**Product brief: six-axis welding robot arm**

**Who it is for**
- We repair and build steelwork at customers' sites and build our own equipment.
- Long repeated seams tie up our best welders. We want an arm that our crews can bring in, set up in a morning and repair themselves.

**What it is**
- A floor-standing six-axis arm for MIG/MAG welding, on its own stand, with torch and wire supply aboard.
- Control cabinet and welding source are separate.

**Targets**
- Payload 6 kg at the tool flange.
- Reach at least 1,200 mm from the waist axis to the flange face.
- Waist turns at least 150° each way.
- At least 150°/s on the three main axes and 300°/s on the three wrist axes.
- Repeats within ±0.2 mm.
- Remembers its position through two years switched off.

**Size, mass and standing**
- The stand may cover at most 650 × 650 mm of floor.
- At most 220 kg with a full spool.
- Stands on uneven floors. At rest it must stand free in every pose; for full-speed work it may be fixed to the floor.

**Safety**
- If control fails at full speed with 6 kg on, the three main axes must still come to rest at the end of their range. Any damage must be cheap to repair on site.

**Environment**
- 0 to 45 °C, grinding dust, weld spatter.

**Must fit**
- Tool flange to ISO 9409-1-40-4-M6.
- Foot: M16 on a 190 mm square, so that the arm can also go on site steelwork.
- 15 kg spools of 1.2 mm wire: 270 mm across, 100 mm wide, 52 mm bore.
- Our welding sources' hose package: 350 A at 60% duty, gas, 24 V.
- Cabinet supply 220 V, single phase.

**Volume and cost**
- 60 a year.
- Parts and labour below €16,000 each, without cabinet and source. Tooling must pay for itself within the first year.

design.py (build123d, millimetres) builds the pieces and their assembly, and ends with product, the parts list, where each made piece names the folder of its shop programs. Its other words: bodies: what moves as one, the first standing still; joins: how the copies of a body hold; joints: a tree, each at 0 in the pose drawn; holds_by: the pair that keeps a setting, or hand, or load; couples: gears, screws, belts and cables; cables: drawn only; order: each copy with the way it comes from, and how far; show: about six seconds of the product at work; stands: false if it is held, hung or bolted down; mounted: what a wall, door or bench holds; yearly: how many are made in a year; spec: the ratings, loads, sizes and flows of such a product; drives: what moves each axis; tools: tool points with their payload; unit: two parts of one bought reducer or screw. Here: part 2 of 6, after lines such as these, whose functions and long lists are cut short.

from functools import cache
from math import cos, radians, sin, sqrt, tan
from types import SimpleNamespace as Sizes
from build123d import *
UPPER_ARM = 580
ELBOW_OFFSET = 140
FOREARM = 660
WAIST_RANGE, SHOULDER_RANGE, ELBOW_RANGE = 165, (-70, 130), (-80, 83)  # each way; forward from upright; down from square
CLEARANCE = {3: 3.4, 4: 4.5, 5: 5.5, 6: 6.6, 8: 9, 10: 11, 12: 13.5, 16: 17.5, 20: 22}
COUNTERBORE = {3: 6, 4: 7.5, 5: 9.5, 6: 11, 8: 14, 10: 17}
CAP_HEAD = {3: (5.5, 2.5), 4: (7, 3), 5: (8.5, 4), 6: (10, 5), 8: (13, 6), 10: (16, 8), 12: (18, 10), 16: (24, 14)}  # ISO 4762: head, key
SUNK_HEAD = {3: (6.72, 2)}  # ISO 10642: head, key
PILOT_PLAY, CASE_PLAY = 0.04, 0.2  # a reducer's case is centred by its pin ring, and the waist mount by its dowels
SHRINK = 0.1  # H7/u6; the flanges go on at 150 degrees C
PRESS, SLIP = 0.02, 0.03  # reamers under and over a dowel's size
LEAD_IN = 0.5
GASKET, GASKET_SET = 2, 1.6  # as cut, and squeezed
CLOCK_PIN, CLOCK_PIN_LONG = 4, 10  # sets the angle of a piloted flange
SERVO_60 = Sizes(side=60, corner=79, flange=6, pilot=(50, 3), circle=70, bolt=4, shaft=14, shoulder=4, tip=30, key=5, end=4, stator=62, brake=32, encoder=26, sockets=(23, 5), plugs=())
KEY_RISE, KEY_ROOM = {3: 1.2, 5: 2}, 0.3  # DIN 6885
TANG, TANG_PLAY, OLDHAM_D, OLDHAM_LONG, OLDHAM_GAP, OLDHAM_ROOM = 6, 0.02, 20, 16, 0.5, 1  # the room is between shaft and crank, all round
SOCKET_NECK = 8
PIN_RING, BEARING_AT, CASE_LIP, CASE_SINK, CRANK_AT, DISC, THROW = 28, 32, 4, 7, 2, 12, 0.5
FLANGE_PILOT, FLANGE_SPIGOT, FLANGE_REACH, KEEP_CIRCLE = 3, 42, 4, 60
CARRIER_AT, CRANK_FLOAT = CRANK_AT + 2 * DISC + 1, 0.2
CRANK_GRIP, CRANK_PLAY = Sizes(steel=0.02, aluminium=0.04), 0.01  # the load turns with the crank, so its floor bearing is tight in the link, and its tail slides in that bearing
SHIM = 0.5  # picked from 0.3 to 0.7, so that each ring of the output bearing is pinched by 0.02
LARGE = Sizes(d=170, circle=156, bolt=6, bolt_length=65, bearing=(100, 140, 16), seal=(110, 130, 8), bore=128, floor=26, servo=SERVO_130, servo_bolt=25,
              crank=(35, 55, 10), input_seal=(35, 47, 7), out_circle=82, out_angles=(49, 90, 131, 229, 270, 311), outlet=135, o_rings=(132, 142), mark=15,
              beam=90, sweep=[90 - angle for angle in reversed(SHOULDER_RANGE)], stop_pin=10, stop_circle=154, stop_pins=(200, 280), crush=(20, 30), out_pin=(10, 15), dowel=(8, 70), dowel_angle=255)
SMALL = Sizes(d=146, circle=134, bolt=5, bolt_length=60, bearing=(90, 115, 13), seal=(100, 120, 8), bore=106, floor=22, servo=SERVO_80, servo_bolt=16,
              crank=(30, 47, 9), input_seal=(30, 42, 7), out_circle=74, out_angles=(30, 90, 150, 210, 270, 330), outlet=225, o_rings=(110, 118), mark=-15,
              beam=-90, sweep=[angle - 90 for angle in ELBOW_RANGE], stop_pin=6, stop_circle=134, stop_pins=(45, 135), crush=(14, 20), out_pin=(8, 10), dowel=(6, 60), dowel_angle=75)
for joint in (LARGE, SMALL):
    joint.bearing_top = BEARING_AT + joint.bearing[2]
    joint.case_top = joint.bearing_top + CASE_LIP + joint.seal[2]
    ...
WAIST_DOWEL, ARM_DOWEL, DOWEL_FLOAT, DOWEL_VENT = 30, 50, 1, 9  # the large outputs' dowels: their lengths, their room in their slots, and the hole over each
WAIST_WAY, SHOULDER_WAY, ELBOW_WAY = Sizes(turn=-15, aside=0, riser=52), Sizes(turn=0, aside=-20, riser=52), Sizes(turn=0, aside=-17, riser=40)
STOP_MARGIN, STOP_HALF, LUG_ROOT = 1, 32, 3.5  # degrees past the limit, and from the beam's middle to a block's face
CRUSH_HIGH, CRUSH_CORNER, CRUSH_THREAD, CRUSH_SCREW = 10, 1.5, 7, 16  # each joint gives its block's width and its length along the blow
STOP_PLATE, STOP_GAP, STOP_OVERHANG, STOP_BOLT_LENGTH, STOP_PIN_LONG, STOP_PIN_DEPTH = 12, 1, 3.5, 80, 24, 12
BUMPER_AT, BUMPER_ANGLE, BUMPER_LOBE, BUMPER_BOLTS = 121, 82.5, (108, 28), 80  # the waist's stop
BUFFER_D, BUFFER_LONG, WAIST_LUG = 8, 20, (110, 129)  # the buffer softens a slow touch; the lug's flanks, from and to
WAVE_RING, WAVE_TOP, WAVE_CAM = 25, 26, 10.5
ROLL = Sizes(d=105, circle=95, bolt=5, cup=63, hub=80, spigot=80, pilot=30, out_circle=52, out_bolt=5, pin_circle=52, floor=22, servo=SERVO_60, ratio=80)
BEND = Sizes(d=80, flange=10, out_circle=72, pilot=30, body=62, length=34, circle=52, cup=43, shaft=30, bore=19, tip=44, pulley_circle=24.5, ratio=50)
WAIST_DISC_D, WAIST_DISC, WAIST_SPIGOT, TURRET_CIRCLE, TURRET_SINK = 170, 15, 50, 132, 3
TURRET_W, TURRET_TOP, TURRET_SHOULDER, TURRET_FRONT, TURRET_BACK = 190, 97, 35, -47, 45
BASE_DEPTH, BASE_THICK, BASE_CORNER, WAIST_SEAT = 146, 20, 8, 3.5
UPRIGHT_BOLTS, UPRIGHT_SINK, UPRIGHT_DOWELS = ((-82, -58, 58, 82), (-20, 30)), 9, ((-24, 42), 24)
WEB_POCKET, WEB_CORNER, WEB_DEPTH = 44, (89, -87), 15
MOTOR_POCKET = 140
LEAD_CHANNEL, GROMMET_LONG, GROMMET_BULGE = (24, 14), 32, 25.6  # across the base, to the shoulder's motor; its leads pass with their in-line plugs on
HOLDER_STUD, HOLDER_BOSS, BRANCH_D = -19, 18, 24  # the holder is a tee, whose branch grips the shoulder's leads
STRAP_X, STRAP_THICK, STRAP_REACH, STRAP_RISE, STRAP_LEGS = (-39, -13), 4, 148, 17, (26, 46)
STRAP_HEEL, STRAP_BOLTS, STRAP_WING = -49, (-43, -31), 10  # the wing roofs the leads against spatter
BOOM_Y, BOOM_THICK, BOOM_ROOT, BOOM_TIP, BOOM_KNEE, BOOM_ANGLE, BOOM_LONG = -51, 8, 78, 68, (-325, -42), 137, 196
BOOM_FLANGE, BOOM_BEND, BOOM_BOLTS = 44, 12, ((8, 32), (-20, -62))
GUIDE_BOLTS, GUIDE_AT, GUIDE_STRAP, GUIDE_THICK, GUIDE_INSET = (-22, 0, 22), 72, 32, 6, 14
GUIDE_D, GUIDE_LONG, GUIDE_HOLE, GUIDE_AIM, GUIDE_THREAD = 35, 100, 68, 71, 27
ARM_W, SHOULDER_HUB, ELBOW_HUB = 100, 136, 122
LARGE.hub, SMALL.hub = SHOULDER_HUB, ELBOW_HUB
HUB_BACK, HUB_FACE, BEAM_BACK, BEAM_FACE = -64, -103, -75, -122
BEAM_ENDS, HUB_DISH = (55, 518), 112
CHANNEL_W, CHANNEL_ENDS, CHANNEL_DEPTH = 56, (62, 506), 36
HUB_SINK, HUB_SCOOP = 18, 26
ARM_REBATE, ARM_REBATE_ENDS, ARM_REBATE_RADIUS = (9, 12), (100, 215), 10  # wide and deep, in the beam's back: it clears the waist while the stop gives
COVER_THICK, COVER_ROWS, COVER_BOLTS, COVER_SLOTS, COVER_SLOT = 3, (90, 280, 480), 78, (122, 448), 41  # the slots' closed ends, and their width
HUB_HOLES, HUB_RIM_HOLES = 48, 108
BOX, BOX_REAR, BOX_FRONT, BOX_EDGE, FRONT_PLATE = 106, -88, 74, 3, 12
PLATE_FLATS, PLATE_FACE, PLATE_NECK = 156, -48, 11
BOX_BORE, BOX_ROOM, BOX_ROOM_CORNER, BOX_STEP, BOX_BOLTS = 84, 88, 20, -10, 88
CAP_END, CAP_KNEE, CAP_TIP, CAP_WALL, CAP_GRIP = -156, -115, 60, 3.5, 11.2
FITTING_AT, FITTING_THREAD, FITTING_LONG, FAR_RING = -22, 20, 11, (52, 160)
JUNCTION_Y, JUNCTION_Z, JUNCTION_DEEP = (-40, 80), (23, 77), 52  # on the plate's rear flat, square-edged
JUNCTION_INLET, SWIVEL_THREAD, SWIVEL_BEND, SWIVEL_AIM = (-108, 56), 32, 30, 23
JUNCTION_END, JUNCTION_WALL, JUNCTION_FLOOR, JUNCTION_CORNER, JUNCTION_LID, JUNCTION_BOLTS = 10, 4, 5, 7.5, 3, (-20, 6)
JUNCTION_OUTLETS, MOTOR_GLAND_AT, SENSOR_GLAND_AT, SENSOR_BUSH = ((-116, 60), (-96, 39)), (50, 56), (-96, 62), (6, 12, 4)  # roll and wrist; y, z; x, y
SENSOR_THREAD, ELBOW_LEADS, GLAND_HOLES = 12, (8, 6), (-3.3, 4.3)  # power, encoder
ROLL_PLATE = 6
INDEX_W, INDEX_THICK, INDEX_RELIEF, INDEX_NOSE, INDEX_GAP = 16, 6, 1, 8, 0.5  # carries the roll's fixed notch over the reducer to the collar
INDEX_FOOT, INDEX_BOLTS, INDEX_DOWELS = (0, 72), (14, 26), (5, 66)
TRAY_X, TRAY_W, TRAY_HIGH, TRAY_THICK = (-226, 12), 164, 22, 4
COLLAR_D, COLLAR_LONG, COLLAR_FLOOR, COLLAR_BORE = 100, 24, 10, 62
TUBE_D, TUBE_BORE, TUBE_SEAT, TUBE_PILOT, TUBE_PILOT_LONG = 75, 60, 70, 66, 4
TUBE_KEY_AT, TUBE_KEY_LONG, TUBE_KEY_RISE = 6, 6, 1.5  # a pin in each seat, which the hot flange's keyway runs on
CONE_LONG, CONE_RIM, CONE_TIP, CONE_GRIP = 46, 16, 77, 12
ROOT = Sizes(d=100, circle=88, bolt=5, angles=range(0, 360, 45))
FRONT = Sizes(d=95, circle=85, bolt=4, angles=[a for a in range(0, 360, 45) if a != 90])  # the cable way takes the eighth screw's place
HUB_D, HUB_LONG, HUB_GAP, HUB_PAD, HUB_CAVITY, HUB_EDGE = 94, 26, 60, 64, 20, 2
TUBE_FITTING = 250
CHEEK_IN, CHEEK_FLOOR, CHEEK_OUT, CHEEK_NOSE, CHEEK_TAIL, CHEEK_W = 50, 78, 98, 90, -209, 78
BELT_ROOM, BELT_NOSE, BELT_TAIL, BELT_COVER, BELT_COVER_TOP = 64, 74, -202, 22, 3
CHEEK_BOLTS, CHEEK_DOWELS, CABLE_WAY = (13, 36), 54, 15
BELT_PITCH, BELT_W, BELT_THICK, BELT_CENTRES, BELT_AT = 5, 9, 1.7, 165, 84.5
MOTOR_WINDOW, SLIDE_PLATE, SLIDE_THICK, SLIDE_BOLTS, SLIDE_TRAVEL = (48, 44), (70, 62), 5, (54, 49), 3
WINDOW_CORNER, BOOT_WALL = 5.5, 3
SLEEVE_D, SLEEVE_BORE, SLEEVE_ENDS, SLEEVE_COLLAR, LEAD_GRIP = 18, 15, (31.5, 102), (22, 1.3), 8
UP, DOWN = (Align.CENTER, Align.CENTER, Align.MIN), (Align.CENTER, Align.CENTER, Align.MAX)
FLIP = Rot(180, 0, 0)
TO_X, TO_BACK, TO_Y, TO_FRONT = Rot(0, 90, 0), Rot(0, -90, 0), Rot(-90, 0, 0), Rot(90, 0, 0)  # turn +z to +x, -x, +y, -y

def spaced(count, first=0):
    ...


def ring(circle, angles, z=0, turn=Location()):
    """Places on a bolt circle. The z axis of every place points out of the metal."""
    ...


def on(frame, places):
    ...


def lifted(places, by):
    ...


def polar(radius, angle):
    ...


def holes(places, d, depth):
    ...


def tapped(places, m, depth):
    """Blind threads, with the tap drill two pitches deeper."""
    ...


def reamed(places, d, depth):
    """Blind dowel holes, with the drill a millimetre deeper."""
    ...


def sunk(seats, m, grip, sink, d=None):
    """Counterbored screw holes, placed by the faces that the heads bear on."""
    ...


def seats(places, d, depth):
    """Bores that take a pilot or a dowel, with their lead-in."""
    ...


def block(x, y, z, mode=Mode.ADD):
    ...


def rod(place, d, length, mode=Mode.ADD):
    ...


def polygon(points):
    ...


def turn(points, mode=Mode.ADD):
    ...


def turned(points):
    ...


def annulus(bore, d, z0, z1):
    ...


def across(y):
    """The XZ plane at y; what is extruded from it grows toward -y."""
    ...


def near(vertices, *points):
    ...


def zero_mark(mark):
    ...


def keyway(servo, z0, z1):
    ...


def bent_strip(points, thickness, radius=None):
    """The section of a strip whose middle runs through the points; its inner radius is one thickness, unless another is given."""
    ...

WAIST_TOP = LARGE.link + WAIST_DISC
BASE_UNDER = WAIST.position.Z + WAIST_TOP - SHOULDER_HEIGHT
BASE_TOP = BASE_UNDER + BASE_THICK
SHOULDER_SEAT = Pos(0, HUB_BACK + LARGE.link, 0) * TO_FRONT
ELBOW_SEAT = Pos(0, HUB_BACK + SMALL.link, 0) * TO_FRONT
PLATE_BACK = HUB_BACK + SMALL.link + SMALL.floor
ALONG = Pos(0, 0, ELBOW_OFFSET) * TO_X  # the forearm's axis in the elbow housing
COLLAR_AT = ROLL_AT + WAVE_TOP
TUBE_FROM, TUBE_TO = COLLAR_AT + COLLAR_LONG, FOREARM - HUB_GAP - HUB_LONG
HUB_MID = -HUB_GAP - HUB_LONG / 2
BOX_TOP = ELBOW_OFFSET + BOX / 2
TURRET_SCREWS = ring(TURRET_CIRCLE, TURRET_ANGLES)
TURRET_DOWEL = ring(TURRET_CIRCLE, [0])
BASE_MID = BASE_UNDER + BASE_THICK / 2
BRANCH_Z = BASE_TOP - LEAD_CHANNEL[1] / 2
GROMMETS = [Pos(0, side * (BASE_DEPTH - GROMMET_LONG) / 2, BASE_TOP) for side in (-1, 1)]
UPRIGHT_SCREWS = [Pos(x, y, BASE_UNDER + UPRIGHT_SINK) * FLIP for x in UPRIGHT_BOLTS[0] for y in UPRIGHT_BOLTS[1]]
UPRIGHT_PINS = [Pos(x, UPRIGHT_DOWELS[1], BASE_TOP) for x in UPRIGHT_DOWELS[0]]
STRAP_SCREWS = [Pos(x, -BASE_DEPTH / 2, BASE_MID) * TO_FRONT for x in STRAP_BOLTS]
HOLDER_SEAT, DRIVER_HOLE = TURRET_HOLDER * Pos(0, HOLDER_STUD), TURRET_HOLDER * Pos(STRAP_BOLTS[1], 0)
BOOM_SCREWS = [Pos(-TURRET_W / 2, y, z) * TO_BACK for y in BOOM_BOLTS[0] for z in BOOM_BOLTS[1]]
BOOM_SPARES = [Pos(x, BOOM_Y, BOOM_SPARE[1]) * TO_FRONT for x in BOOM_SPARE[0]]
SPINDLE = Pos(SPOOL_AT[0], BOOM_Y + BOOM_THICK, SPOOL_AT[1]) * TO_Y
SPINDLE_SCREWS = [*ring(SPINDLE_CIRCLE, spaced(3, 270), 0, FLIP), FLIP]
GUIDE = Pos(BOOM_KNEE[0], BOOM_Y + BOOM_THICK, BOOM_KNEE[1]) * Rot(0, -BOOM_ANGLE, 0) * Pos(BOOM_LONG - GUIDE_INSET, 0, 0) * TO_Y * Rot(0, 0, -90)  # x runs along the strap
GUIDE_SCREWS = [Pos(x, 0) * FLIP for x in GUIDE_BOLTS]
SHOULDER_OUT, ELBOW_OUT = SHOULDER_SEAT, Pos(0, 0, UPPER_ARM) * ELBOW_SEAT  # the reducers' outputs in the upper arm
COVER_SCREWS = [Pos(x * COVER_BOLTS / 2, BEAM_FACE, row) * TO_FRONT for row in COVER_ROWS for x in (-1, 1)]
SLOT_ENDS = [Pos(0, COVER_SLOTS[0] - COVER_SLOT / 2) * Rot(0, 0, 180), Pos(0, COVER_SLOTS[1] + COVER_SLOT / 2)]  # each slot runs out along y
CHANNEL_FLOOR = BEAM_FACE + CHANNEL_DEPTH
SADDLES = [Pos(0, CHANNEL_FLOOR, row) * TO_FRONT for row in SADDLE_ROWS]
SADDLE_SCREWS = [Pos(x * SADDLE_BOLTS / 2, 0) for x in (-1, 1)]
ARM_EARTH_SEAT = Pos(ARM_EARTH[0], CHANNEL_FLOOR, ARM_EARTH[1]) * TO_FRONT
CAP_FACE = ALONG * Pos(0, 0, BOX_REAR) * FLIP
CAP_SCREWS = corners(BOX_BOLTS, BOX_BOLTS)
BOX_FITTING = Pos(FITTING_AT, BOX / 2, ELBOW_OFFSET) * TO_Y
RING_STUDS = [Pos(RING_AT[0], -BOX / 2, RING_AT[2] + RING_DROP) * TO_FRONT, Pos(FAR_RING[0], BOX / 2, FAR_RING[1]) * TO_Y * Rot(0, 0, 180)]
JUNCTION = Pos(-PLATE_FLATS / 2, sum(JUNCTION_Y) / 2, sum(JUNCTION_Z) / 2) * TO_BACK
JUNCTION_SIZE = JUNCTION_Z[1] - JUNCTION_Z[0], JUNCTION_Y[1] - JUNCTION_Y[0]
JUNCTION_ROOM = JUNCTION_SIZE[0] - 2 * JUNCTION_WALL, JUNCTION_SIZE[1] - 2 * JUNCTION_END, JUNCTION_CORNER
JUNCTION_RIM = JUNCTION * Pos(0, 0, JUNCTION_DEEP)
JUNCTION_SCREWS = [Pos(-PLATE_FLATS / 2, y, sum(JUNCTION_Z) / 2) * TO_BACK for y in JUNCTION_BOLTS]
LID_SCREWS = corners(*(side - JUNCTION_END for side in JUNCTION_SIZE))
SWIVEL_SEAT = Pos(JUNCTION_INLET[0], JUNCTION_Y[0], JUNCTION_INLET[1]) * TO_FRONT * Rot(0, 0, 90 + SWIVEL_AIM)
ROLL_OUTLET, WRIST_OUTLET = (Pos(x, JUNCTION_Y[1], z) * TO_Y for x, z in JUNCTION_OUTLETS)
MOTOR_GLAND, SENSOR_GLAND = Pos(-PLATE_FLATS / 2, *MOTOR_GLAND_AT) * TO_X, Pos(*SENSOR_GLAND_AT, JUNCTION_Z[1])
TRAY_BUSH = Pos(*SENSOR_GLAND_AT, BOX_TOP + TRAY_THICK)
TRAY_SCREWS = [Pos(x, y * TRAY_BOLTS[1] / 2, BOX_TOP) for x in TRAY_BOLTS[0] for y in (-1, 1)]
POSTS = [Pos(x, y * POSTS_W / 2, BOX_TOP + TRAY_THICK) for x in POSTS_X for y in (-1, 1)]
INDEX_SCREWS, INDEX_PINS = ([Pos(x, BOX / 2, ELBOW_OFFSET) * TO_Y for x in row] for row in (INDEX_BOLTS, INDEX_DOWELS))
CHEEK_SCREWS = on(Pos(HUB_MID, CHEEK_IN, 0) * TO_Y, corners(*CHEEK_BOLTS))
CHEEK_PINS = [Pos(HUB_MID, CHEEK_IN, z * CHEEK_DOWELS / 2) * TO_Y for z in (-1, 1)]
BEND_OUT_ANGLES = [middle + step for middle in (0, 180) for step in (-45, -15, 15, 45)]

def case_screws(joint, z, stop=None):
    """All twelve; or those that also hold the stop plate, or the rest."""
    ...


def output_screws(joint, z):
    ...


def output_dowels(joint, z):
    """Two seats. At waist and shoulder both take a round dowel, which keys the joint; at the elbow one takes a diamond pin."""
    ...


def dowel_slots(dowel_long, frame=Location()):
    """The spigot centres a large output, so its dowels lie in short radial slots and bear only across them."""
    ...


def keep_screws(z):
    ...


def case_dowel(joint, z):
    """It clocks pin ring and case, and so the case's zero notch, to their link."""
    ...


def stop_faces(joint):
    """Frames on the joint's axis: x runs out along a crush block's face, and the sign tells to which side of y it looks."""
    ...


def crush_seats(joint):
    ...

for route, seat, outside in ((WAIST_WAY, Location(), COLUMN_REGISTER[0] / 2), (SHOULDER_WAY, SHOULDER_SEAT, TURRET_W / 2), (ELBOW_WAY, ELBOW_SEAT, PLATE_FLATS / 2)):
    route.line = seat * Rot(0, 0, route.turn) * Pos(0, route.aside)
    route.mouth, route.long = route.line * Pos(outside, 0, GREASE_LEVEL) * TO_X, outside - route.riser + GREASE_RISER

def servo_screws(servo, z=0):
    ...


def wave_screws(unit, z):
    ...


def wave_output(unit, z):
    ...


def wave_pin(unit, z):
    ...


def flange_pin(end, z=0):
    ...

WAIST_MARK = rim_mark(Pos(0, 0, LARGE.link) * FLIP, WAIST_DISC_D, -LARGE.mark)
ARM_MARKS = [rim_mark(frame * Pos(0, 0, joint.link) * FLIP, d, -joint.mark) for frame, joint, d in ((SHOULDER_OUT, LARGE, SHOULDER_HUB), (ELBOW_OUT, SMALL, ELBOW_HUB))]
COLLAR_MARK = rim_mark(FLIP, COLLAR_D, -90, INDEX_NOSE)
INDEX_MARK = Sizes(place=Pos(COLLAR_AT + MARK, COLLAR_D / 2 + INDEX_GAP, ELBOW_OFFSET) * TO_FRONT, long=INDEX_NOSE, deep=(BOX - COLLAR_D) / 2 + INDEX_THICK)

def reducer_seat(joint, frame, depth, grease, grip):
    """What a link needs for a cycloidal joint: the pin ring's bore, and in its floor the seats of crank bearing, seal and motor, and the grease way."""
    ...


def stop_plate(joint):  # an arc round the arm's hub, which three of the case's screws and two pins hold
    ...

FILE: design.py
def make_shoulder_stop_plate():
    return stop_plate(LARGE)


def make_elbow_stop_plate():
    return stop_plate(SMALL)


def crush_block(joint):
    with BuildPart() as crush:
        with BuildSketch():
            RectangleRounded(*joint.crush, CRUSH_CORNER)
        extrude(amount=CRUSH_HIGH)
        with Locations((0, 0, CRUSH_HIGH)):
            CounterSinkHole(CLEARANCE[3] / 2, SUNK_HEAD[3][0] / 2, counter_sink_angle=90)
    return crush.part


def make_crush_block():
    return crush_block(LARGE)


def make_elbow_crush_block():
    return crush_block(SMALL)


def flange_profile(joint, head):
    """An output flange: it clamps the bearing's inner ring, and the lip seal runs on it. Sealant goes on its spigot and its screws; its faces stay dry, to grip."""
    spigot, z = FLANGE_SPIGOT - PILOT_PLAY, joint.bearing_top
    return [(0, z - FLANGE_REACH), (spigot, z - FLANGE_REACH, LEAD_IN), (spigot, z), (joint.seal[0], z, 1), *head]


def arm_flange_profile(joint):
    return flange_profile(joint, [(joint.seal[0], joint.top, LEAD_IN), (0, joint.top)])


def arm_flange(joint):
    thick = joint.top - joint.bearing_top
    with BuildPart() as flange:
        turn(arm_flange_profile(joint))
        holes(output_screws(joint, joint.top), CLEARANCE[10], thick)
        if joint is LARGE:
            dowel_slots(ARM_DOWEL)
        else:
            holes(output_dowels(joint, joint.top), joint.out_pin[0] + SLIP, thick)
        sunk(keep_screws(joint.top - 6), 5, thick, 6)
    return flange.part


def make_shoulder_flange():
    return arm_flange(LARGE)


def make_elbow_flange():
    return arm_flange(SMALL)


WAIST_FLANGE = flange_profile(LARGE, [(LARGE.seal[0], LARGE.link), (WAIST_DISC_D, LARGE.link), (WAIST_DISC_D, WAIST_TOP), (WAIST_SPIGOT - PILOT_PLAY, WAIST_TOP),
                                      (WAIST_SPIGOT - PILOT_PLAY, WAIST_TOP + 3, LEAD_IN), (0, WAIST_TOP + 3)])
WAIST_SINK = 12


def make_waist_flange():
    root, tip = (Vector(reach, -BUFFER_LONG / 2).rotate(Axis.Z, 180 - WAIST_RANGE - STOP_MARGIN) for reach in WAIST_LUG)
    half = [(0, root.Y), (root.X, root.Y), (tip.X, tip.Y)]
    with BuildPart() as flange:
        turn(WAIST_FLANGE)
        with BuildSketch(Plane(Rot(0, 0, BUMPER_ANGLE + 180) * Pos(0, 0, LARGE.link))) as disc:  # each flank of the lug meets the stop's finger squarely
            Circle(WAIST_DISC_D / 2)
            add(polygon(half + [(x, -y) for x, y in reversed(half)]))
            fillet([v for v in disc.vertices() if abs(abs(v.Y) - root.Y) < 0.01 and v.X < WAIST_DISC_D / 2], 8)
        extrude(amount=WAIST_DISC)
        sunk(output_screws(LARGE, WAIST_TOP - WAIST_SINK), 10, WAIST_TOP, WAIST_SINK)
        holes(output_dowels(LARGE, WAIST_TOP), DOWEL_VENT, WAIST_TOP)
        dowel_slots(WAIST_DOWEL)
        holes(lifted(TURRET_SCREWS, WAIST_TOP), 8, WAIST_DISC)
        reamed(lifted(TURRET_DOWEL, WAIST_TOP), 8 - PRESS, 10)
        zero_mark(WAIST_MARK)
    return flange.part


def pin_ring(joint):
    d, spigot = joint.d - PILOT_PLAY, joint.bearing[1] - PILOT_PLAY
    with BuildPart() as part:
        turn([(joint.bore, 0), (d, 0, LEAD_IN), (d, PIN_RING), (spigot, PIN_RING), (spigot, BEARING_AT - SHIM, LEAD_IN), (joint.bore, BEARING_AT - SHIM)])
        turn(annulus(joint.o_rings[0], joint.o_rings[0] + 4, 0, 1.15), Mode.SUBTRACT)
        turn(annulus(joint.o_rings[1], joint.o_rings[1] + 4, PIN_RING - 1.15, PIN_RING), Mode.SUBTRACT)
        holes(case_screws(joint, PIN_RING), CLEARANCE[joint.bolt], PIN_RING)
        holes(case_dowel(joint, PIN_RING), joint.dowel[0] + SLIP, PIN_RING)
    return part.part


def drive_pins(joint, z):
    return ring((joint.bore + joint.cam) / 2, spaced(8, 22.5), z)


def cycloid_disc(joint):
    with BuildPart() as disc:
        turn(annulus(joint.cam, joint.bore - 0.1, 0, DISC))
        holes(drive_pins(joint, DISC), 14 + 0.1, DISC)
    return disc.part


def eccentric(joint):
    """The crank runs in two bearings of its own, and the input seal on its ground tail. The motor's shaft stands free in its blind bore, on whose floor is a tang."""
    servo, (d, _, wide), top = joint.servo, joint.crank, CRANK_AT + 2 * DISC + THROW
    mouth, end = servo.shoulder - joint.floor + 0.5, oldham_seat(joint).position.Z + OLDHAM_LONG + OLDHAM_GAP
    bore, tail = servo.shaft + 2 * OLDHAM_ROOM, d - CRANK_PLAY
    with BuildPart() as crank:
        turn([(bore, mouth, LEAD_IN), (tail, mouth, 1.5), (tail, 0), (d + 5, 0), (d + 5, CRANK_AT), (joint.cam - 0.1, CRANK_AT), (joint.cam - 0.1, top), (d + 5, top), (d + 5, CARRIER_AT), (d, CARRIER_AT),
              (d, CARRIER_AT + wide, LEAD_IN), (0, CARRIER_AT + wide), (0, end), (bore, end)])
        with Locations((0, 0, end)):
            Box(TANG - TANG_PLAY, bore, TANG, align=DOWN)
    return crank.part


def oldham_seat(joint):
    return Pos(0, 0, joint.servo.tip - joint.floor - TANG + OLDHAM_GAP)


def make_oldham_disc():
    """Between the crossed tangs of motor and crank it passes torque only (39 MPa at the peak), and takes up 0.5 of offset. Its grease keeps it on the crank's tang while the motor goes in."""
    with BuildPart() as disc:
        turn([(0, 0), (OLDHAM_D, 0, LEAD_IN), (OLDHAM_D, OLDHAM_LONG, LEAD_IN), (0, OLDHAM_LONG)])
        with BuildSketch(Plane.YZ, Plane((0, 0, OLDHAM_LONG), x_dir=(1, 0, 0), z_dir=(0, 1, 0))):
            Rectangle(TANG, 2 * TANG)
            RegularPolygon(TANG / 2 + LEAD_IN, 4)
        extrude(amount=OLDHAM_D, both=True, mode=Mode.SUBTRACT)
    return disc.part


def crank_bearings(joint):
    return [Pos(0, 0, -joint.crank[2] - CRANK_FLOAT), Pos(0, 0, CARRIER_AT)]


def carrier(joint):
    inner, under, top = joint.bearing[0], CARRIER_AT, joint.bearing_top
    with BuildPart() as part:
        turn([(FLANGE_SPIGOT, under), (inner + 10, under), (inner + 10, BEARING_AT - SHIM), (inner + 0.02, BEARING_AT - SHIM), (inner + 0.02, top, LEAD_IN), (FLANGE_SPIGOT, top, LEAD_IN)])
        holes([Pos(0, 0, under) * FLIP], joint.crank[1], joint.crank[2])
        holes([Pos(0, 0, under) * FLIP], joint.input_seal[1], joint.crank[2] + 1)
        with Locations(*drive_pins(joint, under)):
            Cylinder(7, under - CRANK_AT + 1, align=DOWN)
        holes(output_screws(joint, top), 10, 17)
        holes(output_dowels(joint, top), joint.out_pin[0] - PRESS, joint.out_pin[1])
        holes(keep_screws(top), 5, 10)
    return part.part


def bearing_ring(bearing, outer):
    """One ring of a bearing; the rollers or balls are drawn with the inner ring."""
    bore, d, wide = bearing
    mid, gap, race = (bore + d) / 2, (d - bore) / 12, wide / 4
    if outer:
        return turned([(mid + gap, 0), (d, 0, LEAD_IN), (d, wide, LEAD_IN), (mid + gap, wide), (mid + gap, wide / 2 + race), (mid + gap + 2 * race, wide / 2), (mid + gap, wide / 2 - race)])
    return turned([(bore, 0, LEAD_IN), (mid - gap, 0), (mid - gap, wide / 2 - race - gap), (mid + gap + 2 * race - 0.1, wide / 2), (mid - gap, wide / 2 + race + gap), (mid - gap, wide), (bore, wide, LEAD_IN)])


def shim_ring(joint, outer):
    bore, d, _ = joint.bearing
    return turned(annulus(*((joint.bore, d - 0.1) if outer else (bore + 0.1, bore + 10)), BEARING_AT - SHIM, BEARING_AT))


def lip_seal(bore, d, wide):
    """DIN 3760 A: its rubber jacket is 0.2 over the seat's size."""
    return turned([(d + 0.2, 0), (d + 0.2, wide), (bore + 0.6, wide), (bore + 2, wide / 2), (bore - 0.2, wide / 4), (bore + 3, wide / 8), (bore + 5, wide - 2), (d - 3, wide - 2), (d - 3, 0)])


# ================================================================ servos and strain wave units
def servo_body(servo):
    return min(servo.side, servo.circle - CAP_HEAD[servo.bolt][0] - 2)


def servo_section(servo):
    with BuildSketch() as section:
        RegularPolygon(servo_body(servo) / 2, 8, major_radius=False, rotation=22.5)
    return section.sketch


def servo_stator(servo):
    with BuildPart() as stator:
        with BuildSketch():
            Rectangle(servo.side, servo.side)
            Circle(servo.corner / 2, mode=Mode.INTERSECT)
        extrude(amount=-servo.flange)
        extrude(servo_section(servo), amount=-servo.stator)
        rod(Location(), servo.pilot[0] - 0.02, servo.pilot[1])
        holes([Pos(0, 0, servo.pilot[1])], servo.shaft + 4.04, servo.stator + servo.pilot[1])
        holes([Pos(0, 0, -servo.flange)], servo.side / 2 + 1, servo.stator - servo.flange - 6)
        holes(servo_screws(servo, -servo.flange), CLEARANCE[servo.bolt], servo.flange)
    return stator.part


def servo_rotor(servo):
    journal, core, brake, code = servo.shaft + 4, servo.side / 2, -servo.stator - 4, -servo.stator - servo.brake - 6
    with BuildPart() as rotor:
        turn([(0, code - 1), (0.4 * servo.side, code - 1), (0.4 * servo.side, code), (journal, code), (journal, brake - 3), (0.6 * servo.side, brake - 3), (0.6 * servo.side, brake), (journal, brake),
              (journal, 6.1 - servo.stator), (core, 6.1 - servo.stator), (core, -servo.flange - 0.1), (journal, -servo.flange - 0.1), (journal, servo.shoulder),
              (servo.shaft - 0.02, servo.shoulder), (servo.shaft - 0.02, servo.tip, LEAD_IN), (0, servo.tip)])
        if servo.key:
            block((0, servo.shaft / 2 + KEY_RISE[servo.key]), (0.01 - servo.key / 2, servo.key / 2 - 0.01), (servo.shoulder + 2, servo.tip - 1))
            holes([Pos(0, 0, servo.tip)], servo.end, 3 * servo.end)
        else:
            with Locations(*ring(TANG - TANG_PLAY + servo.shaft, spaced(2, 90), servo.tip)):
                Box(servo.shaft, servo.shaft, TANG, align=DOWN, mode=Mode.SUBTRACT)
    return rotor.part


def servo_brake(servo):
    with BuildPart() as brake:
        extrude(Pos(0, 0, -servo.stator) * servo_section(servo), amount=-servo.brake)
        holes([Pos(0, 0, -servo.stator)], servo.shaft + 5, servo.brake)
        holes([Pos(0, 0, -servo.stator - 3.8)], 0.6 * servo.side + 2, 3.4)
    return brake.part


def servo_plug(servo, side):
    """The mouth of the power (-1) or the encoder (1) socket, or where that lead leaves."""
    return Pos(servo.sockets[0], side * servo.sockets[1], -servo.stator - servo.brake - servo.encoder / 2) * TO_X


def servo_encoder(servo):
    top, d, mouths = -servo.stator - servo.brake, 0.68 * servo.side, [servo_plug(servo, side) for side in (-1, 1)]
    with BuildPart() as encoder:
        turn([(0, top - servo.encoder), (d, top - servo.encoder, 2), (d, top), (0, top)])
        for mouth, neck in zip(mouths, servo.plugs or (6, 6)):
            rod(mouth * FLIP, neck, SOCKET_NECK)
        for foot, neck in zip(lifted(mouths, -SOCKET_NECK), servo.plugs):
            with Locations(foot):
                Box(neck + 3, neck + 3, neck, align=DOWN)
        holes([Pos(0, 0, top)], d - 5, 12)
    return encoder.part


def plug_outlet(d):
    return Pos(0, 0, d / 2 + 6) * TO_X * Pos(0, 0, d + 7)


def angled_plug(d):
    """Its ring screws on the socket, and its lead leaves along x."""
    outlet = plug_outlet(d)
    with BuildPart() as part:
        turn([(d, 0.5 - SOCKET_NECK), (d + 3, 0.5 - SOCKET_NECK, 0.5), (d + 3, 5, 0.5), (d, 5), (d, outlet.position.Z + d / 2, 1.5), (0, outlet.position.Z + d / 2), (0, 0), (d, 0)])
        rod(outlet * FLIP, d - 3, outlet.position.X)
    return part.part


# At roll and twist the motor closes the grease room: its shaft has an oil seal, and its flange sits on liquid gasket
# The strain wave units are bought, and sit on liquid gasket
def wave_ring(unit, z0, z1, profile):
    with BuildPart() as part:
        turn(profile)
        holes(wave_screws(unit, z1), CLEARANCE[unit.bolt], z1 - z0)
        holes(wave_screws(unit, WAVE_RING), CAP_HEAD[unit.bolt][0] + 0.5, 5.5)
    return part.part


def circular_spline(unit):
    bore, d = unit.cup + 0.4, unit.d - PILOT_PLAY
    foot = [(bore, -2), (unit.spigot - PILOT_PLAY, -2, LEAD_IN), (unit.spigot - PILOT_PLAY, 0)] if unit.spigot else [(bore, 0)]
    return wave_ring(unit, 0, 12, [*foot, (d, 0, LEAD_IN), (d, 12), (bore, 12)])


def wave_bearing(unit):
    bore, d = unit.hub + 0.06, unit.d - PILOT_PLAY
    return wave_ring(unit, 12, WAVE_RING, [(bore, 12), (d, 12), (d, WAVE_RING, LEAD_IN), (bore, WAVE_RING), (bore, 22.5), (bore + 3, 21), (bore, 19.5)])


def flexspline(unit):
    with BuildPart() as cup:
        turn([(0, 17), (unit.cup - 1.6, 17), (unit.cup - 1.6, 0.5), (unit.cup, 0.5), (unit.cup, 17), (unit.hub, 17), (unit.hub, 19.5), (unit.hub + 3, 21), (unit.hub, 22.5), (unit.hub, WAVE_TOP), (0, WAVE_TOP)])
        seats([Pos(0, 0, WAVE_TOP)], unit.pilot, 4)
        holes(wave_output(unit, WAVE_TOP), unit.out_bolt, 8)
        holes([wave_pin(unit, WAVE_TOP)], CLOCK_PIN + SLIP, 6)
    return cup.part


def wave_generator(unit):
    servo = unit.servo
    start = servo.shoulder - unit.floor
    with BuildPart() as cam:
        turn([(servo.shaft, start), (servo.shaft + 12, start), (servo.shaft + 12, 1), (unit.cup - 1.8, 1), (unit.cup - 1.8, 9), (servo.shaft + 12, 9), (servo.shaft + 12, WAVE_CAM), (servo.shaft, WAVE_CAM)])
        keyway(servo, start, WAVE_CAM)
    return cam.part


def make_bend_flexspline():
    with BuildPart() as hat:
        turn([(SLEEVE_D + 0.4, -2), (BEND.pilot - PILOT_PLAY, -2, LEAD_IN), (BEND.pilot - PILOT_PLAY, 0), (BEND.d, 0), (BEND.d, BEND.flange), (BEND.cup + 4, BEND.flange), (BEND.cup + 4, 13), (BEND.cup + 7, 14.5),
              (BEND.cup + 4, 16), (BEND.cup, 16), (BEND.cup, 30), (BEND.cup - 1.6, 30), (BEND.cup - 1.6, BEND.flange), (BEND.shaft + 0.06, BEND.flange), (BEND.shaft + 0.06, 4), (SLEEVE_D + 0.4, 4)])
        sunk(ring(BEND.out_circle, BEND_OUT_ANGLES, BEND.flange - 3.2), 3, BEND.flange, 3.2)
    return hat.part


def make_bend_spline():
    race, d = BEND.cup + 4.06, BEND.body - PILOT_PLAY
    with BuildPart() as body:
        turn([(race, BEND.flange + 0.3), (d, BEND.flange + 0.3), (d, BEND.length, LEAD_IN), (BEND.shaft + 0.06, BEND.length), (BEND.shaft + 0.06, 30.5), (BEND.cup + 0.4, 30.5), (BEND.cup + 0.4, 16.06),
              (race, 16.06), (race, 16), (race + 3, 14.5), (race, 13)])
        holes(ring(BEND.circle, spaced(8, 22.5), BEND.length), 4, 8)
    return body.part


def make_bend_generator():
    with BuildPart() as shaft:
        turn([(BEND.bore, 4.1), (BEND.shaft, 4.1), (BEND.shaft, 22), (BEND.cup - 1.8, 22), (BEND.cup - 1.8, 30.4), (BEND.shaft, 30.4), (BEND.shaft, BEND.length), (BEND.shaft - PILOT_PLAY, BEND.length),
              (BEND.shaft - PILOT_PLAY, BEND.tip, LEAD_IN), (BEND.bore, BEND.tip)])
        holes(ring(BEND.pulley_circle, spaced(4, 45), BEND.tip), 3, 7)
    return shaft.part


# ================================================================ turret and what it carries
def make_turret_base():
    with BuildPart() as base:
        with BuildSketch(Plane.XY.offset(BASE_UNDER)) as plate:
            Rectangle(TURRET_W, BASE_DEPTH)
            chamfer(plate.vertices(), BASE_CORNER)
        extrude(amount=BASE_THICK)
        sunk(lifted(TURRET_SCREWS, BASE_TOP - TURRET_SINK), 8, BASE_THICK, TURRET_SINK)
        under = Pos(0, 0, BASE_UNDER)
        seats([under * FLIP], WAIST_SPIGOT, WAIST_SEAT)
        reamed([under * TURRET_DOWEL[0] * FLIP], 8 + SLIP, 11)
        sunk(UPRIGHT_SCREWS, 8, BASE_THICK, UPRIGHT_SINK)
        reamed(UPRIGHT_PINS, 8 - PRESS, 10)
        tapped(STRAP_SCREWS, 5, 10.5)
        block((-LEAD_CHANNEL[0] / 2, LEAD_CHANNEL[0] / 2), (-BASE_DEPTH / 2, BASE_DEPTH / 2), (BASE_TOP - LEAD_CHANNEL[1], BASE_TOP), Mode.SUBTRACT)
        holes(GROMMETS, GROMMET_BULGE, LEAD_CHANNEL[1])
    return base.part

def make_turret():
    motor_face = SHOULDER_SEAT.position.Y + LARGE.floor
    with BuildPart() as turret:
        with BuildSketch(across(TURRET_BACK)) as upright:
            with Locations((0, (TURRET_TOP + BASE_TOP) / 2)):
                Rectangle(TURRET_W, TURRET_TOP - BASE_TOP)
            chamfer(upright.vertices().group_by(Axis.Y)[-1], TURRET_SHOULDER)
        extrude(amount=TURRET_BACK - TURRET_FRONT)
        with BuildSketch(across(TURRET_FRONT)) as webs:
            x, z = WEB_CORNER
            for side in (-1, 1):
                add(polygon([(side * x, z), (side * x, z + WEB_POCKET), (side * (x - WEB_POCKET), z)]))
            fillet(webs.vertices(), 5.5)
        extrude(amount=-WEB_DEPTH, mode=Mode.SUBTRACT)
        with BuildSketch(across(TURRET_BACK)):
            RectangleRounded(MOTOR_POCKET, MOTOR_POCKET, 12)
        extrude(amount=TURRET_BACK - motor_face, mode=Mode.SUBTRACT)
        reducer_seat(LARGE, SHOULDER_SEAT, SHOULDER_SEAT.position.Y - TURRET_FRONT, SHOULDER_WAY, CRANK_GRIP.aluminium)
        tapped(lifted(UPRIGHT_SCREWS, UPRIGHT_SINK - BASE_THICK), 8, 16)
        reamed([pin * FLIP for pin in UPRIGHT_PINS], 8 + SLIP, 11)
        tapped(BOOM_SCREWS, 8, 16)
    return turret.part


def make_conduit_bracket():
    inner, outer, top = -BASE_DEPTH / 2 - STRAP_THICK / 2, -STRAP_REACH + STRAP_THICK / 2, BASE_MID + STRAP_RISE
    with BuildPart() as bracket:
        section = bent_strip([(inner, top - STRAP_LEGS[0]), (inner, top - STRAP_THICK / 2), (outer, top - STRAP_THICK / 2), (outer, top - STRAP_LEGS[1])], STRAP_THICK)
        extrude(Plane.YZ.offset(STRAP_HEEL) * section, amount=STRAP_X[1] - STRAP_HEEL, dir=(1, 0, 0))
        roof, low = (outer + 2 * STRAP_THICK, inner - 2 * STRAP_THICK), top - STRAP_LEGS[1]
        taper = polygon([(STRAP_HEEL, roof[1]), (STRAP_X[0], roof[0]), (STRAP_X[0], -STRAP_REACH), (STRAP_HEEL, -STRAP_REACH)])
        extrude(Pos(0, 0, low) * taper, amount=STRAP_LEGS[1], mode=Mode.SUBTRACT)
        block((STRAP_X[1], STRAP_WING), roof, (top - STRAP_THICK, top))
        block((STRAP_X[1], STRAP_WING), (-STRAP_REACH, STRAP_THICK - STRAP_REACH), (low, BRANCH_Z - BRANCH_D / 2 - 1))  # the ear for the holder's stud, under its branch
        holes(lifted(STRAP_SCREWS, STRAP_THICK), CLEARANCE[5], STRAP_THICK)
        holes([HOLDER_SEAT, DRIVER_HOLE], CLEARANCE[8], STRAP_THICK)
    return bracket.part


def boom_outline(root_x):
    """The spool bracket seen from the side, from its root at root_x."""
    (x, z), way = BOOM_KNEE, Vector(*polar(1, BOOM_ANGLE))
    side, tip = Vector(-way.Y, way.X) * (BOOM_TIP / 2), Vector(x, z) + way * BOOM_LONG
    knees = [p + way * ((level - p.Y) / way.Y) for p, level in ((tip - side, z + BOOM_ROOT / 2), (tip + side, z - BOOM_ROOT / 2))]
    return [(root_x, z + BOOM_ROOT / 2), *((p.X, p.Y) for p in (knees[0], tip - side, tip + side, knees[1])), (root_x, z - BOOM_ROOT / 2)]


def make_spool_bracket():
    bend_from = -TURRET_W / 2 - 4 * BOOM_THICK
    flange, plate = -TURRET_W / 2 - BOOM_THICK / 2, BOOM_Y + BOOM_THICK / 2
    with BuildPart() as bracket:
        extrude(across(BOOM_Y) * polygon(boom_outline(bend_from)), amount=-BOOM_THICK)
        section = bent_strip([(bend_from, plate), (flange, plate), (flange, BOOM_FLANGE)], BOOM_THICK, BOOM_BEND)
        extrude(Pos(0, 0, BOOM_KNEE[1] - BOOM_ROOT / 2) * section, amount=BOOM_ROOT, dir=(0, 0, 1))
        holes(lifted(BOOM_SCREWS, BOOM_THICK), CLEARANCE[8], BOOM_THICK)
        holes(lifted(on(SPINDLE, SPINDLE_SCREWS), BOOM_THICK), CLEARANCE[8], BOOM_THICK)
        holes(lifted(on(GUIDE, GUIDE_SCREWS), BOOM_THICK), 6, BOOM_THICK)
        holes(BOOM_SPARES, CLEARANCE[6], BOOM_THICK)
    return bracket.part


def make_guide_strap():
    with BuildPart() as strap:
        with BuildSketch():
            with Locations(((GUIDE_AT + GUIDE_BOLTS[0] + 6) / 2, 0)):
                RectangleRounded(GUIDE_AT - GUIDE_BOLTS[0] + 26, GUIDE_STRAP - 4, 12)
        extrude(amount=GUIDE_THICK)
        holes(GUIDE_SCREWS, CLEARANCE[6], GUIDE_THICK)
        holes([Pos(GUIDE_AT, 0) * FLIP], CLEARANCE[10], GUIDE_THICK)
    return strap.part


GUIDE_PROFILE = [(0, 0), (GUIDE_D, 0, 1), (GUIDE_D, GUIDE_LONG, 1), (0, GUIDE_LONG)]
GUIDE_FLAT = GUIDE_D / 2 - 3


def make_guide_block():
    with BuildPart() as guide:
        turn(GUIDE_PROFILE)
        tapped([FLIP], 10, GUIDE_THREAD)
        for flat in ((GUIDE_FLAT, GUIDE_D), (-GUIDE_D, -GUIDE_FLAT)):
            block(flat, (-GUIDE_D, GUIDE_D), (GUIDE_HOLE - 15, GUIDE_HOLE + 15), Mode.SUBTRACT)
        holes([Pos(GUIDE_FLAT, 0, GUIDE_HOLE) * TO_X], 12, GUIDE_D)
    return guide.part


# ================================================================ upper arm
def arm_outline():
    with BuildSketch() as sketch:
        Circle(SHOULDER_HUB / 2)
        with Locations((0, UPPER_ARM)):
            Circle(ELBOW_HUB / 2)
        Rectangle(ARM_W, UPPER_ARM, align=(Align.CENTER, Align.MIN))
        fillet([v for v in sketch.vertices() if abs(abs(v.X) - ARM_W / 2) < 0.01], 40)
    return sketch.sketch


def hub_boss(joint):
    """The back of a hub, with the lug whose flanks bear the crush blocks."""
    radius = joint.hub / 2
    flanks = [(face * Pos(x, -side * joint.crush[1])).position for face, side in stop_faces(joint) for x in (radius - 10, radius + STOP_GAP + joint.crush[0])[::-side]]
    with BuildSketch() as boss:
        Circle(radius)
        add(polygon([(p.X, p.Y) for p in flanks]))
        fillet([v for v in boss.vertices() if abs(Vector(v).length - radius) < 0.01 and abs(v.Y) > 1], LUG_ROOT)
    return boss.sketch


def make_upper_arm():
    rise, (low, high) = HUB_FACE - BEAM_FACE, BEAM_ENDS
    seat_y = HUB_FACE + HUB_SINK
    with BuildPart() as arm:
        extrude(across(BEAM_BACK) * arm_outline(), amount=BEAM_BACK - BEAM_FACE)
        for edge, way in ((low, -1), (high, 1)):
            ramp = [(BEAM_FACE, edge), (HUB_FACE, edge + way * rise), (HUB_FACE, edge + way * 140), (BEAM_FACE, edge + way * 140)]
            extrude(Plane.YZ * polygon(ramp), amount=ARM_W, both=True, mode=Mode.SUBTRACT)
        for joint, frame in ((LARGE, SHOULDER_OUT), (SMALL, ELBOW_OUT)):
            extrude(frame * Pos(0, 0, joint.link) * hub_boss(joint), amount=HUB_BACK - BEAM_BACK)
        holes([Pos(0, BEAM_FACE, 0) * TO_FRONT], HUB_DISH, rise)
        with BuildSketch(across(BEAM_FACE)):
            with Locations((0, sum(CHANNEL_ENDS) / 2)):
                RectangleRounded(CHANNEL_W, CHANNEL_ENDS[1] - CHANNEL_ENDS[0], 15)
        extrude(amount=-CHANNEL_DEPTH, mode=Mode.SUBTRACT)
        block((-COVER_SLOT / 2, COVER_SLOT / 2), (BEAM_FACE, HUB_FACE), (0, UPPER_ARM), Mode.SUBTRACT)  # the conduit's ways in and out
        with BuildSketch(across(seat_y)):  # one kidney for each three shoulder screws
            for first in LARGE.out_angles[::3]:
                SlotArc(CenterArc((0, 0), LARGE.out_circle / 2, first, LARGE.out_angles[2] - LARGE.out_angles[0], mode=Mode.PRIVATE), HUB_SCOOP)
        extrude(amount=HUB_SINK, mode=Mode.SUBTRACT)
        for joint, frame in ((LARGE, SHOULDER_OUT), (SMALL, ELBOW_OUT)):
            face = joint.link + HUB_BACK - HUB_FACE
            seats([frame * Pos(0, 0, joint.link) * FLIP], joint.seal[0] + PILOT_PLAY, FLANGE_PILOT)
            holes(on(frame, output_screws(joint, face)), CLEARANCE[10], face)
            holes(on(frame, output_dowels(joint, face)), DOWEL_VENT if joint is LARGE else joint.out_pin[0] + SLIP, face)
            tapped(on(frame, crush_seats(joint)), 3, CRUSH_THREAD)
        dowel_slots(ARM_DOWEL, SHOULDER_OUT)
        with BuildSketch(across(BEAM_BACK)):
            with Locations((ARM_W / 2 - ARM_REBATE[0] + ARM_REBATE_RADIUS, sum(ARM_REBATE_ENDS) / 2)):
                SlotCenterToCenter(ARM_REBATE_ENDS[1] - ARM_REBATE_ENDS[0], 2 * ARM_REBATE_RADIUS, rotation=90)
        extrude(amount=ARM_REBATE[1], mode=Mode.SUBTRACT)
        face = SMALL.link + HUB_BACK - HUB_FACE
        holes(on(ELBOW_OUT, output_screws(SMALL, face + rise)), HUB_SCOOP, rise + HUB_SINK)
        tapped(on(ELBOW_OUT, [Pos(0, 0, face), *ring(HUB_HOLES, spaced(6), face), *ring(HUB_RIM_HOLES, (0, 90, 180), face)]), 5, 8)
        tapped(on(SHOULDER_OUT, ring(SHOULDER_HUB - 12, (0, 180), LARGE.link + HUB_BACK - HUB_FACE)), 5, 8)
        tapped(COVER_SCREWS, 5, 11)
        holes([saddle * screw for saddle in SADDLES for screw in SADDLE_SCREWS], 4, BEAM_BACK - CHANNEL_FLOOR)
        holes([ARM_EARTH_SEAT], 5, BEAM_BACK - CHANNEL_FLOOR)
        for mark in ARM_MARKS:
            zero_mark(mark)
    return arm.part


def make_arm_cover():
    low, high = BEAM_ENDS
    with BuildPart() as cover:
        with BuildSketch():
            with Locations((0, (low + high) / 2)):
                Rectangle(ARM_W, high - low)
            Circle(HUB_DISH / 2, mode=Mode.SUBTRACT)
            with Locations(*SLOT_ENDS):  # open, so that the cover goes on over the laid conduit
                SlotCenterPoint((0, ARM_W / 2), (0, 0), COVER_SLOT, mode=Mode.SUBTRACT)
        extrude(amount=COVER_THICK)
        holes([Pos(p.position.X, p.position.Z, COVER_THICK) for p in COVER_SCREWS], CLEARANCE[5], COVER_THICK)
    return cover.part


# ================================================================ elbow
def box_section():
    with BuildSketch() as section:
        Rectangle(BOX, BOX)
        chamfer(section.vertices(), BOX_EDGE)
    return section.sketch


def box_room():
    with BuildSketch() as section:
        RectangleRounded(BOX_ROOM, BOX_ROOM, BOX_ROOM_CORNER)
    return section.sketch


def make_elbow_housing():
    half, under = PLATE_FLATS / 2, ELBOW_OFFSET - BOX / 2
    flat = half * tan(radians(22.5))
    necks = (half + flat - under, under), (-half, under)
    with BuildPart() as housing:
        extrude(ALONG * Pos(0, 0, BOX_REAR) * box_section(), amount=BOX_FRONT - BOX_REAR)
        with BuildSketch(across(PLATE_BACK)) as plate:
            add(polygon([(-half, -flat), (-flat, -half), (flat, -half), (half, -flat), (half, flat), necks[0], (BOX_FRONT, under), (BOX_FRONT, under + 5), (BOX_REAR, under + 5), (BOX_REAR, under), necks[1]]))
            fillet(near(plate.vertices(), necks[0]), PLATE_NECK)
            fillet(near(plate.vertices(), necks[1]), -half - BOX_REAR - 0.5)
        extrude(amount=PLATE_BACK - PLATE_FACE)
        reducer_seat(SMALL, ELBOW_SEAT, ELBOW_SEAT.position.Y - PLATE_FACE, ELBOW_WAY, CRANK_GRIP.aluminium)
        holes(on(ELBOW_SEAT, case_screws(SMALL, 0)), SMALL.bolt, SMALL.floor)  # tapped through from behind, where the chuck has room
        extrude(ALONG * Pos(0, 0, BOX_REAR) * box_room(), amount=BOX_STEP - BOX_REAR, mode=Mode.SUBTRACT)
        seats([ALONG * Pos(0, 0, BOX_FRONT)], BOX_BORE, BOX_FRONT - BOX_STEP)
        tapped(on(ALONG, wave_screws(ROLL, BOX_FRONT)), 5, 14)
        tapped(on(CAP_FACE, CAP_SCREWS), 4, 9.5)
        holes([BOX_FITTING], FITTING_THREAD, 20)
        holes(RING_STUDS, 6, 25)
        holes(TRAY_SCREWS, 6, 25)
        tapped(INDEX_SCREWS, 4, 7.2)
        reamed(INDEX_PINS, CLOCK_PIN - PRESS, CLOCK_PIN_LONG / 2)
        tapped(JUNCTION_SCREWS, 5, 12.5)
    return housing.part


def make_elbow_cover():
    long, knee = BOX_REAR - GASKET_SET - CAP_END, BOX_REAR - GASKET_SET - CAP_KNEE

    def side(inset):
        return polygon([(-BOX / 2 + inset, 0), (BOX / 2 - inset, 0), (BOX / 2 - inset, knee), (CAP_TIP / 2 - inset, long - inset), (inset - CAP_TIP / 2, long - inset), (inset - BOX / 2, knee)])

    with BuildPart() as room:
        extrude(Plane.XZ * side(CAP_WALL + 1), amount=BOX / 2, both=True)
        extrude(box_room(), amount=long, mode=Mode.INTERSECT)
    with BuildPart() as cover:
        extrude(Plane.XZ * side(0), amount=BOX / 2, both=True)
        chamfer([e for e in cover.edges() if abs(e.center().Y) > BOX / 2 - 0.01 and e.center().Z > 0.01], BOX_EDGE)
        add(room.part, mode=Mode.SUBTRACT)
        sunk(lifted(CAP_SCREWS, CAP_GRIP), 4, CAP_GRIP, long, 8)
    return cover.part


def make_elbow_gasket():
    with BuildPart() as gasket:
        extrude(box_section(), amount=GASKET)
        extrude(box_room(), amount=GASKET, mode=Mode.SUBTRACT)
        holes(lifted(CAP_SCREWS, GASKET), CLEARANCE[4], GASKET)
    return gasket.part


def junction_outline():
    with BuildSketch() as sketch:
        RectangleRounded(*JUNCTION_SIZE, JUNCTION_END / 2)
    return sketch.sketch


def make_junction_box():  # the trunks end here in plugs, and every branch leaves by a conduit fitting or a gland
    with BuildPart() as box:
        extrude(JUNCTION * junction_outline(), amount=JUNCTION_DEEP)
        with BuildSketch(Plane(JUNCTION_RIM)):
            RectangleRounded(*JUNCTION_ROOM)
        extrude(amount=JUNCTION_FLOOR - JUNCTION_DEEP, mode=Mode.SUBTRACT)
        holes([SWIVEL_SEAT], SWIVEL_THREAD, JUNCTION_END + JUNCTION_CORNER)
        holes([ROLL_OUTLET, WRIST_OUTLET], FITTING_THREAD, JUNCTION_END + JUNCTION_CORNER)
        holes([MOTOR_GLAND], FITTING_THREAD, JUNCTION_FLOOR)
        holes([SENSOR_GLAND], SENSOR_THREAD, JUNCTION_WALL + JUNCTION_CORNER)
        holes(lifted(JUNCTION_SCREWS, JUNCTION_FLOOR), CLEARANCE[5], JUNCTION_FLOOR)
        tapped(on(JUNCTION_RIM, LID_SCREWS), 3, 6.5)
    return box.part


def make_junction_lid():
    with BuildPart() as lid:
        extrude(junction_outline(), amount=JUNCTION_LID)
        holes(lifted(LID_SCREWS, JUNCTION_LID), CLEARANCE[3], JUNCTION_LID)
    return lid.part


def make_junction_gasket():
    with BuildPart() as gasket:
        with BuildSketch():
            add(junction_outline())
            RectangleRounded(*JUNCTION_ROOM, mode=Mode.SUBTRACT)
        extrude(amount=GASKET)
        holes(lifted(LID_SCREWS, GASKET), CLEARANCE[3], GASKET)
    return gasket.part


def make_elbow_front_plate():
    with BuildPart() as plate:
        extrude(box_section(), amount=FRONT_PLATE)
        seats([Pos(0, 0, FRONT_PLATE)], BOX_BORE, FRONT_PLATE)
        holes(wave_screws(ROLL, FRONT_PLATE), CLEARANCE[5], FRONT_PLATE)
    return plate.part


ROLL_PLATE_PROFILE = [(SERVO_60.pilot[0], -ROLL.floor, LEAD_IN), (BOX_BORE - PILOT_PLAY, -ROLL.floor, LEAD_IN), (BOX_BORE - PILOT_PLAY, -ROLL_PLATE), (ROLL.d, -ROLL_PLATE), (ROLL.d, 0),
                      (ROLL.spigot, 0, LEAD_IN), (ROLL.spigot, -2.2), (SERVO_60.pilot[0], -2.2)]


def make_roll_motor_plate():
    with BuildPart() as plate:
        turn(ROLL_PLATE_PROFILE)
        holes(wave_screws(ROLL, 0), CLEARANCE[5], ROLL_PLATE)
        tapped(servo_screws(SERVO_60, -ROLL.floor), 4, 7.5)
    return plate.part


def make_roll_index():  # the key stands in its fork and in the collar's notch
    (heel, toe), face, end = INDEX_FOOT, BOX / 2, COLLAR_AT + INDEX_NOSE
    sides = ELBOW_OFFSET - INDEX_W / 2, ELBOW_OFFSET + INDEX_W / 2
    with BuildPart() as index:
        block((heel, end), (face + INDEX_RELIEF, face + INDEX_THICK), sides)
        block((heel, toe), (face, face + INDEX_RELIEF), sides)
        block((COLLAR_AT, end), (COLLAR_D / 2 + INDEX_GAP, face + INDEX_RELIEF), sides)
        holes(lifted(INDEX_SCREWS, INDEX_THICK), CLEARANCE[4], INDEX_THICK)
        holes(lifted(INDEX_PINS, INDEX_THICK), CLOCK_PIN + SLIP, INDEX_THICK)
        zero_mark(INDEX_MARK)
    return index.part


def make_feeder_bracket():
    side, level = (TRAY_W - TRAY_THICK) / 2, BOX_TOP + TRAY_THICK / 2
    with BuildPart() as bracket:
        section = bent_strip([(-side, BOX_TOP + TRAY_HIGH), (-side, level), (side, level), (side, BOX_TOP + TRAY_HIGH)], TRAY_THICK)
        extrude(Plane.YZ.offset(TRAY_X[0]) * section, amount=TRAY_X[1] - TRAY_X[0], dir=(1, 0, 0))
        holes(lifted(TRAY_SCREWS, TRAY_THICK) + POSTS, CLEARANCE[6], TRAY_THICK)
        holes([TRAY_BUSH], SENSOR_BUSH[1], TRAY_THICK)
    return bracket.part


# ================================================================ forearm
COLLAR = [(0, -3), (ROLL.pilot - PILOT_PLAY, -3, LEAD_IN), (ROLL.pilot - PILOT_PLAY, 0), (COLLAR_D, 0, 1), (COLLAR_D, COLLAR_LONG, LEAD_IN), (TUBE_PILOT, COLLAR_LONG, LEAD_IN),
          (TUBE_PILOT, COLLAR_LONG - TUBE_PILOT_LONG - 0.5), (COLLAR_BORE, COLLAR_LONG - TUBE_PILOT_LONG - 0.5), (COLLAR_BORE, COLLAR_FLOOR), (0, COLLAR_FLOOR)]


def make_root_collar():
    with BuildPart() as collar:
        turn(COLLAR)
        holes(wave_output(ROLL, COLLAR_FLOOR), CLEARANCE[5], COLLAR_FLOOR)
        tapped(ring(ROOT.circle, ROOT.angles, COLLAR_LONG), ROOT.bolt, 10)
        reamed([wave_pin(ROLL, 0) * FLIP, flange_pin(ROOT, COLLAR_LONG)], CLOCK_PIN - PRESS, CLOCK_PIN_LONG / 2)
        zero_mark(COLLAR_MARK)
    return collar.part


TUBE_KEYWAY = TUBE_SEAT / 2 + TUBE_KEY_RISE + KEY_ROOM


def cone_profile(end):
    return [(TUBE_SEAT, 0), (end.d, 0, LEAD_IN), (end.d, CONE_RIM), (CONE_TIP, CONE_LONG), (TUBE_SEAT, CONE_LONG, LEAD_IN)]


def tube_flange(end):  # a piece of its own, shrunk on, so that the drill reaches the screw seats
    with BuildPart() as flange:
        turn(cone_profile(end))
        with BuildSketch(Plane.XY.offset(CONE_GRIP)):
            with Locations(*ring(end.circle + 20, end.angles)):
                SlotCenterToCenter(20, COUNTERBORE[end.bolt])
        extrude(amount=CONE_LONG, mode=Mode.SUBTRACT)
        holes(ring(end.circle, end.angles, CONE_GRIP), CLEARANCE[end.bolt], CONE_GRIP)
        reamed([flange_pin(end) * FLIP], CLOCK_PIN + SLIP, CLOCK_PIN_LONG / 2 + 1)
        block((-CLOCK_PIN / 2, CLOCK_PIN / 2), (0, TUBE_KEYWAY), (0, CONE_LONG), Mode.SUBTRACT)
    return flange.part


def make_root_flange():
    return tube_flange(ROOT)


def make_front_flange():
    return tube_flange(FRONT)


TUBE_LONG = TUBE_TO - TUBE_FROM
TUBE_END = [(TUBE_BORE, -TUBE_PILOT_LONG), (TUBE_PILOT - PILOT_PLAY, -TUBE_PILOT_LONG, LEAD_IN), (TUBE_PILOT - PILOT_PLAY, 0), (TUBE_SEAT + SHRINK, 0, LEAD_IN), (TUBE_SEAT + SHRINK, CONE_LONG), (TUBE_D, CONE_LONG)]
TUBE = TUBE_END + [(p[0], TUBE_LONG - p[1], *p[2:]) for p in reversed(TUBE_END)]
TUBE_FLAT = Pos(0, TUBE_D / 2 - 2.5, TUBE_FITTING - TUBE_FROM) * TO_Y
TUBE_KEYS = [Pos(0, TUBE_SEAT / 2 + TUBE_KEY_RISE, z) * TO_Y for z in (TUBE_KEY_AT, TUBE_LONG - TUBE_KEY_AT)]
TUBE_WINDOW = Pos(0, TUBE_D / 2, FOREARM - BELT_CENTRES - TUBE_FROM) * TO_Y


def make_forearm_tube():
    with BuildPart() as tube:
        turn(TUBE)
        with BuildSketch(Plane(TUBE_FLAT)):
            Rectangle(TUBE_D, 32)
        extrude(amount=5, mode=Mode.SUBTRACT)
        holes([TUBE_FLAT], FITTING_THREAD, 15)
        holes(TUBE_KEYS, CLOCK_PIN - PRESS, 10)
        with BuildSketch(Plane(TUBE_WINDOW)):
            RectangleRounded(*MOTOR_WINDOW[::-1], WINDOW_CORNER)
        extrude(amount=-TUBE_D / 3, mode=Mode.SUBTRACT)
    return tube.part


def teardrop(radius, x, half):
    """A circle about the origin, joined by tangents to a straight end at x."""
    reach = sqrt(x * x + half * half)
    lean = radius / reach, sqrt(1 - (radius / reach) ** 2)
    touch = radius * (x * lean[0] - abs(half * x) / x * lean[1]) / reach, radius * (half * lean[0] + abs(x) * lean[1]) / reach
    with BuildSketch() as sketch:
        with BuildLine():
            Polyline(touch, (x, half), (x, -half), (touch[0], -touch[1]))
            ThreePointArc(touch, (-radius * x / abs(x), 0), (touch[0], -touch[1]))
        make_face()
    return sketch.sketch


def make_wrist_hub():
    rear = Pos(-HUB_GAP - HUB_LONG, 0, 0) * TO_X
    with BuildPart() as hub:
        extrude(rear * Rot(0, 0, 90) * teardrop(HUB_D / 2, CHEEK_IN, HUB_PAD / 2), amount=HUB_LONG, dir=(1, 0, 0))
        chamfer(hub.faces().sort_by(Axis.X)[-1].edges(), HUB_EDGE)
        mouth = rear * Rot(0, 180, 0)
        seats([mouth], TUBE_PILOT, TUBE_PILOT_LONG + 0.5)
        holes([mouth], TUBE_BORE, HUB_CAVITY + 1)
        tapped(on(mouth, ring(FRONT.circle, FRONT.angles)), FRONT.bolt, 9.5)
        reamed([mouth * flange_pin(FRONT)], CLOCK_PIN - PRESS, CLOCK_PIN_LONG / 2)
        tapped(CHEEK_SCREWS, 5, 9.5)
        reamed(CHEEK_PINS, 5 - PRESS, 7)
        holes([Pos(HUB_MID, CHEEK_IN, 0) * TO_Y], CABLE_WAY, CHEEK_IN / 2)
    return hub.part


def cheek_outline():
    with BuildSketch() as sketch:
        add(teardrop(CHEEK_NOSE / 2, CHEEK_TAIL, CHEEK_W / 2))
        fillet(sketch.vertices().group_by(Axis.X)[0], 12)
    return sketch.sketch


def belt_room():
    with BuildSketch() as sketch:
        Circle(BELT_NOSE / 2)
        Rectangle(-BELT_TAIL, BELT_ROOM, align=(Align.MAX, Align.CENTER))
        fillet([v for v in sketch.vertices() if v.X < -1], 5.5)
    return sketch.sketch


CHEEK_SINK = 6
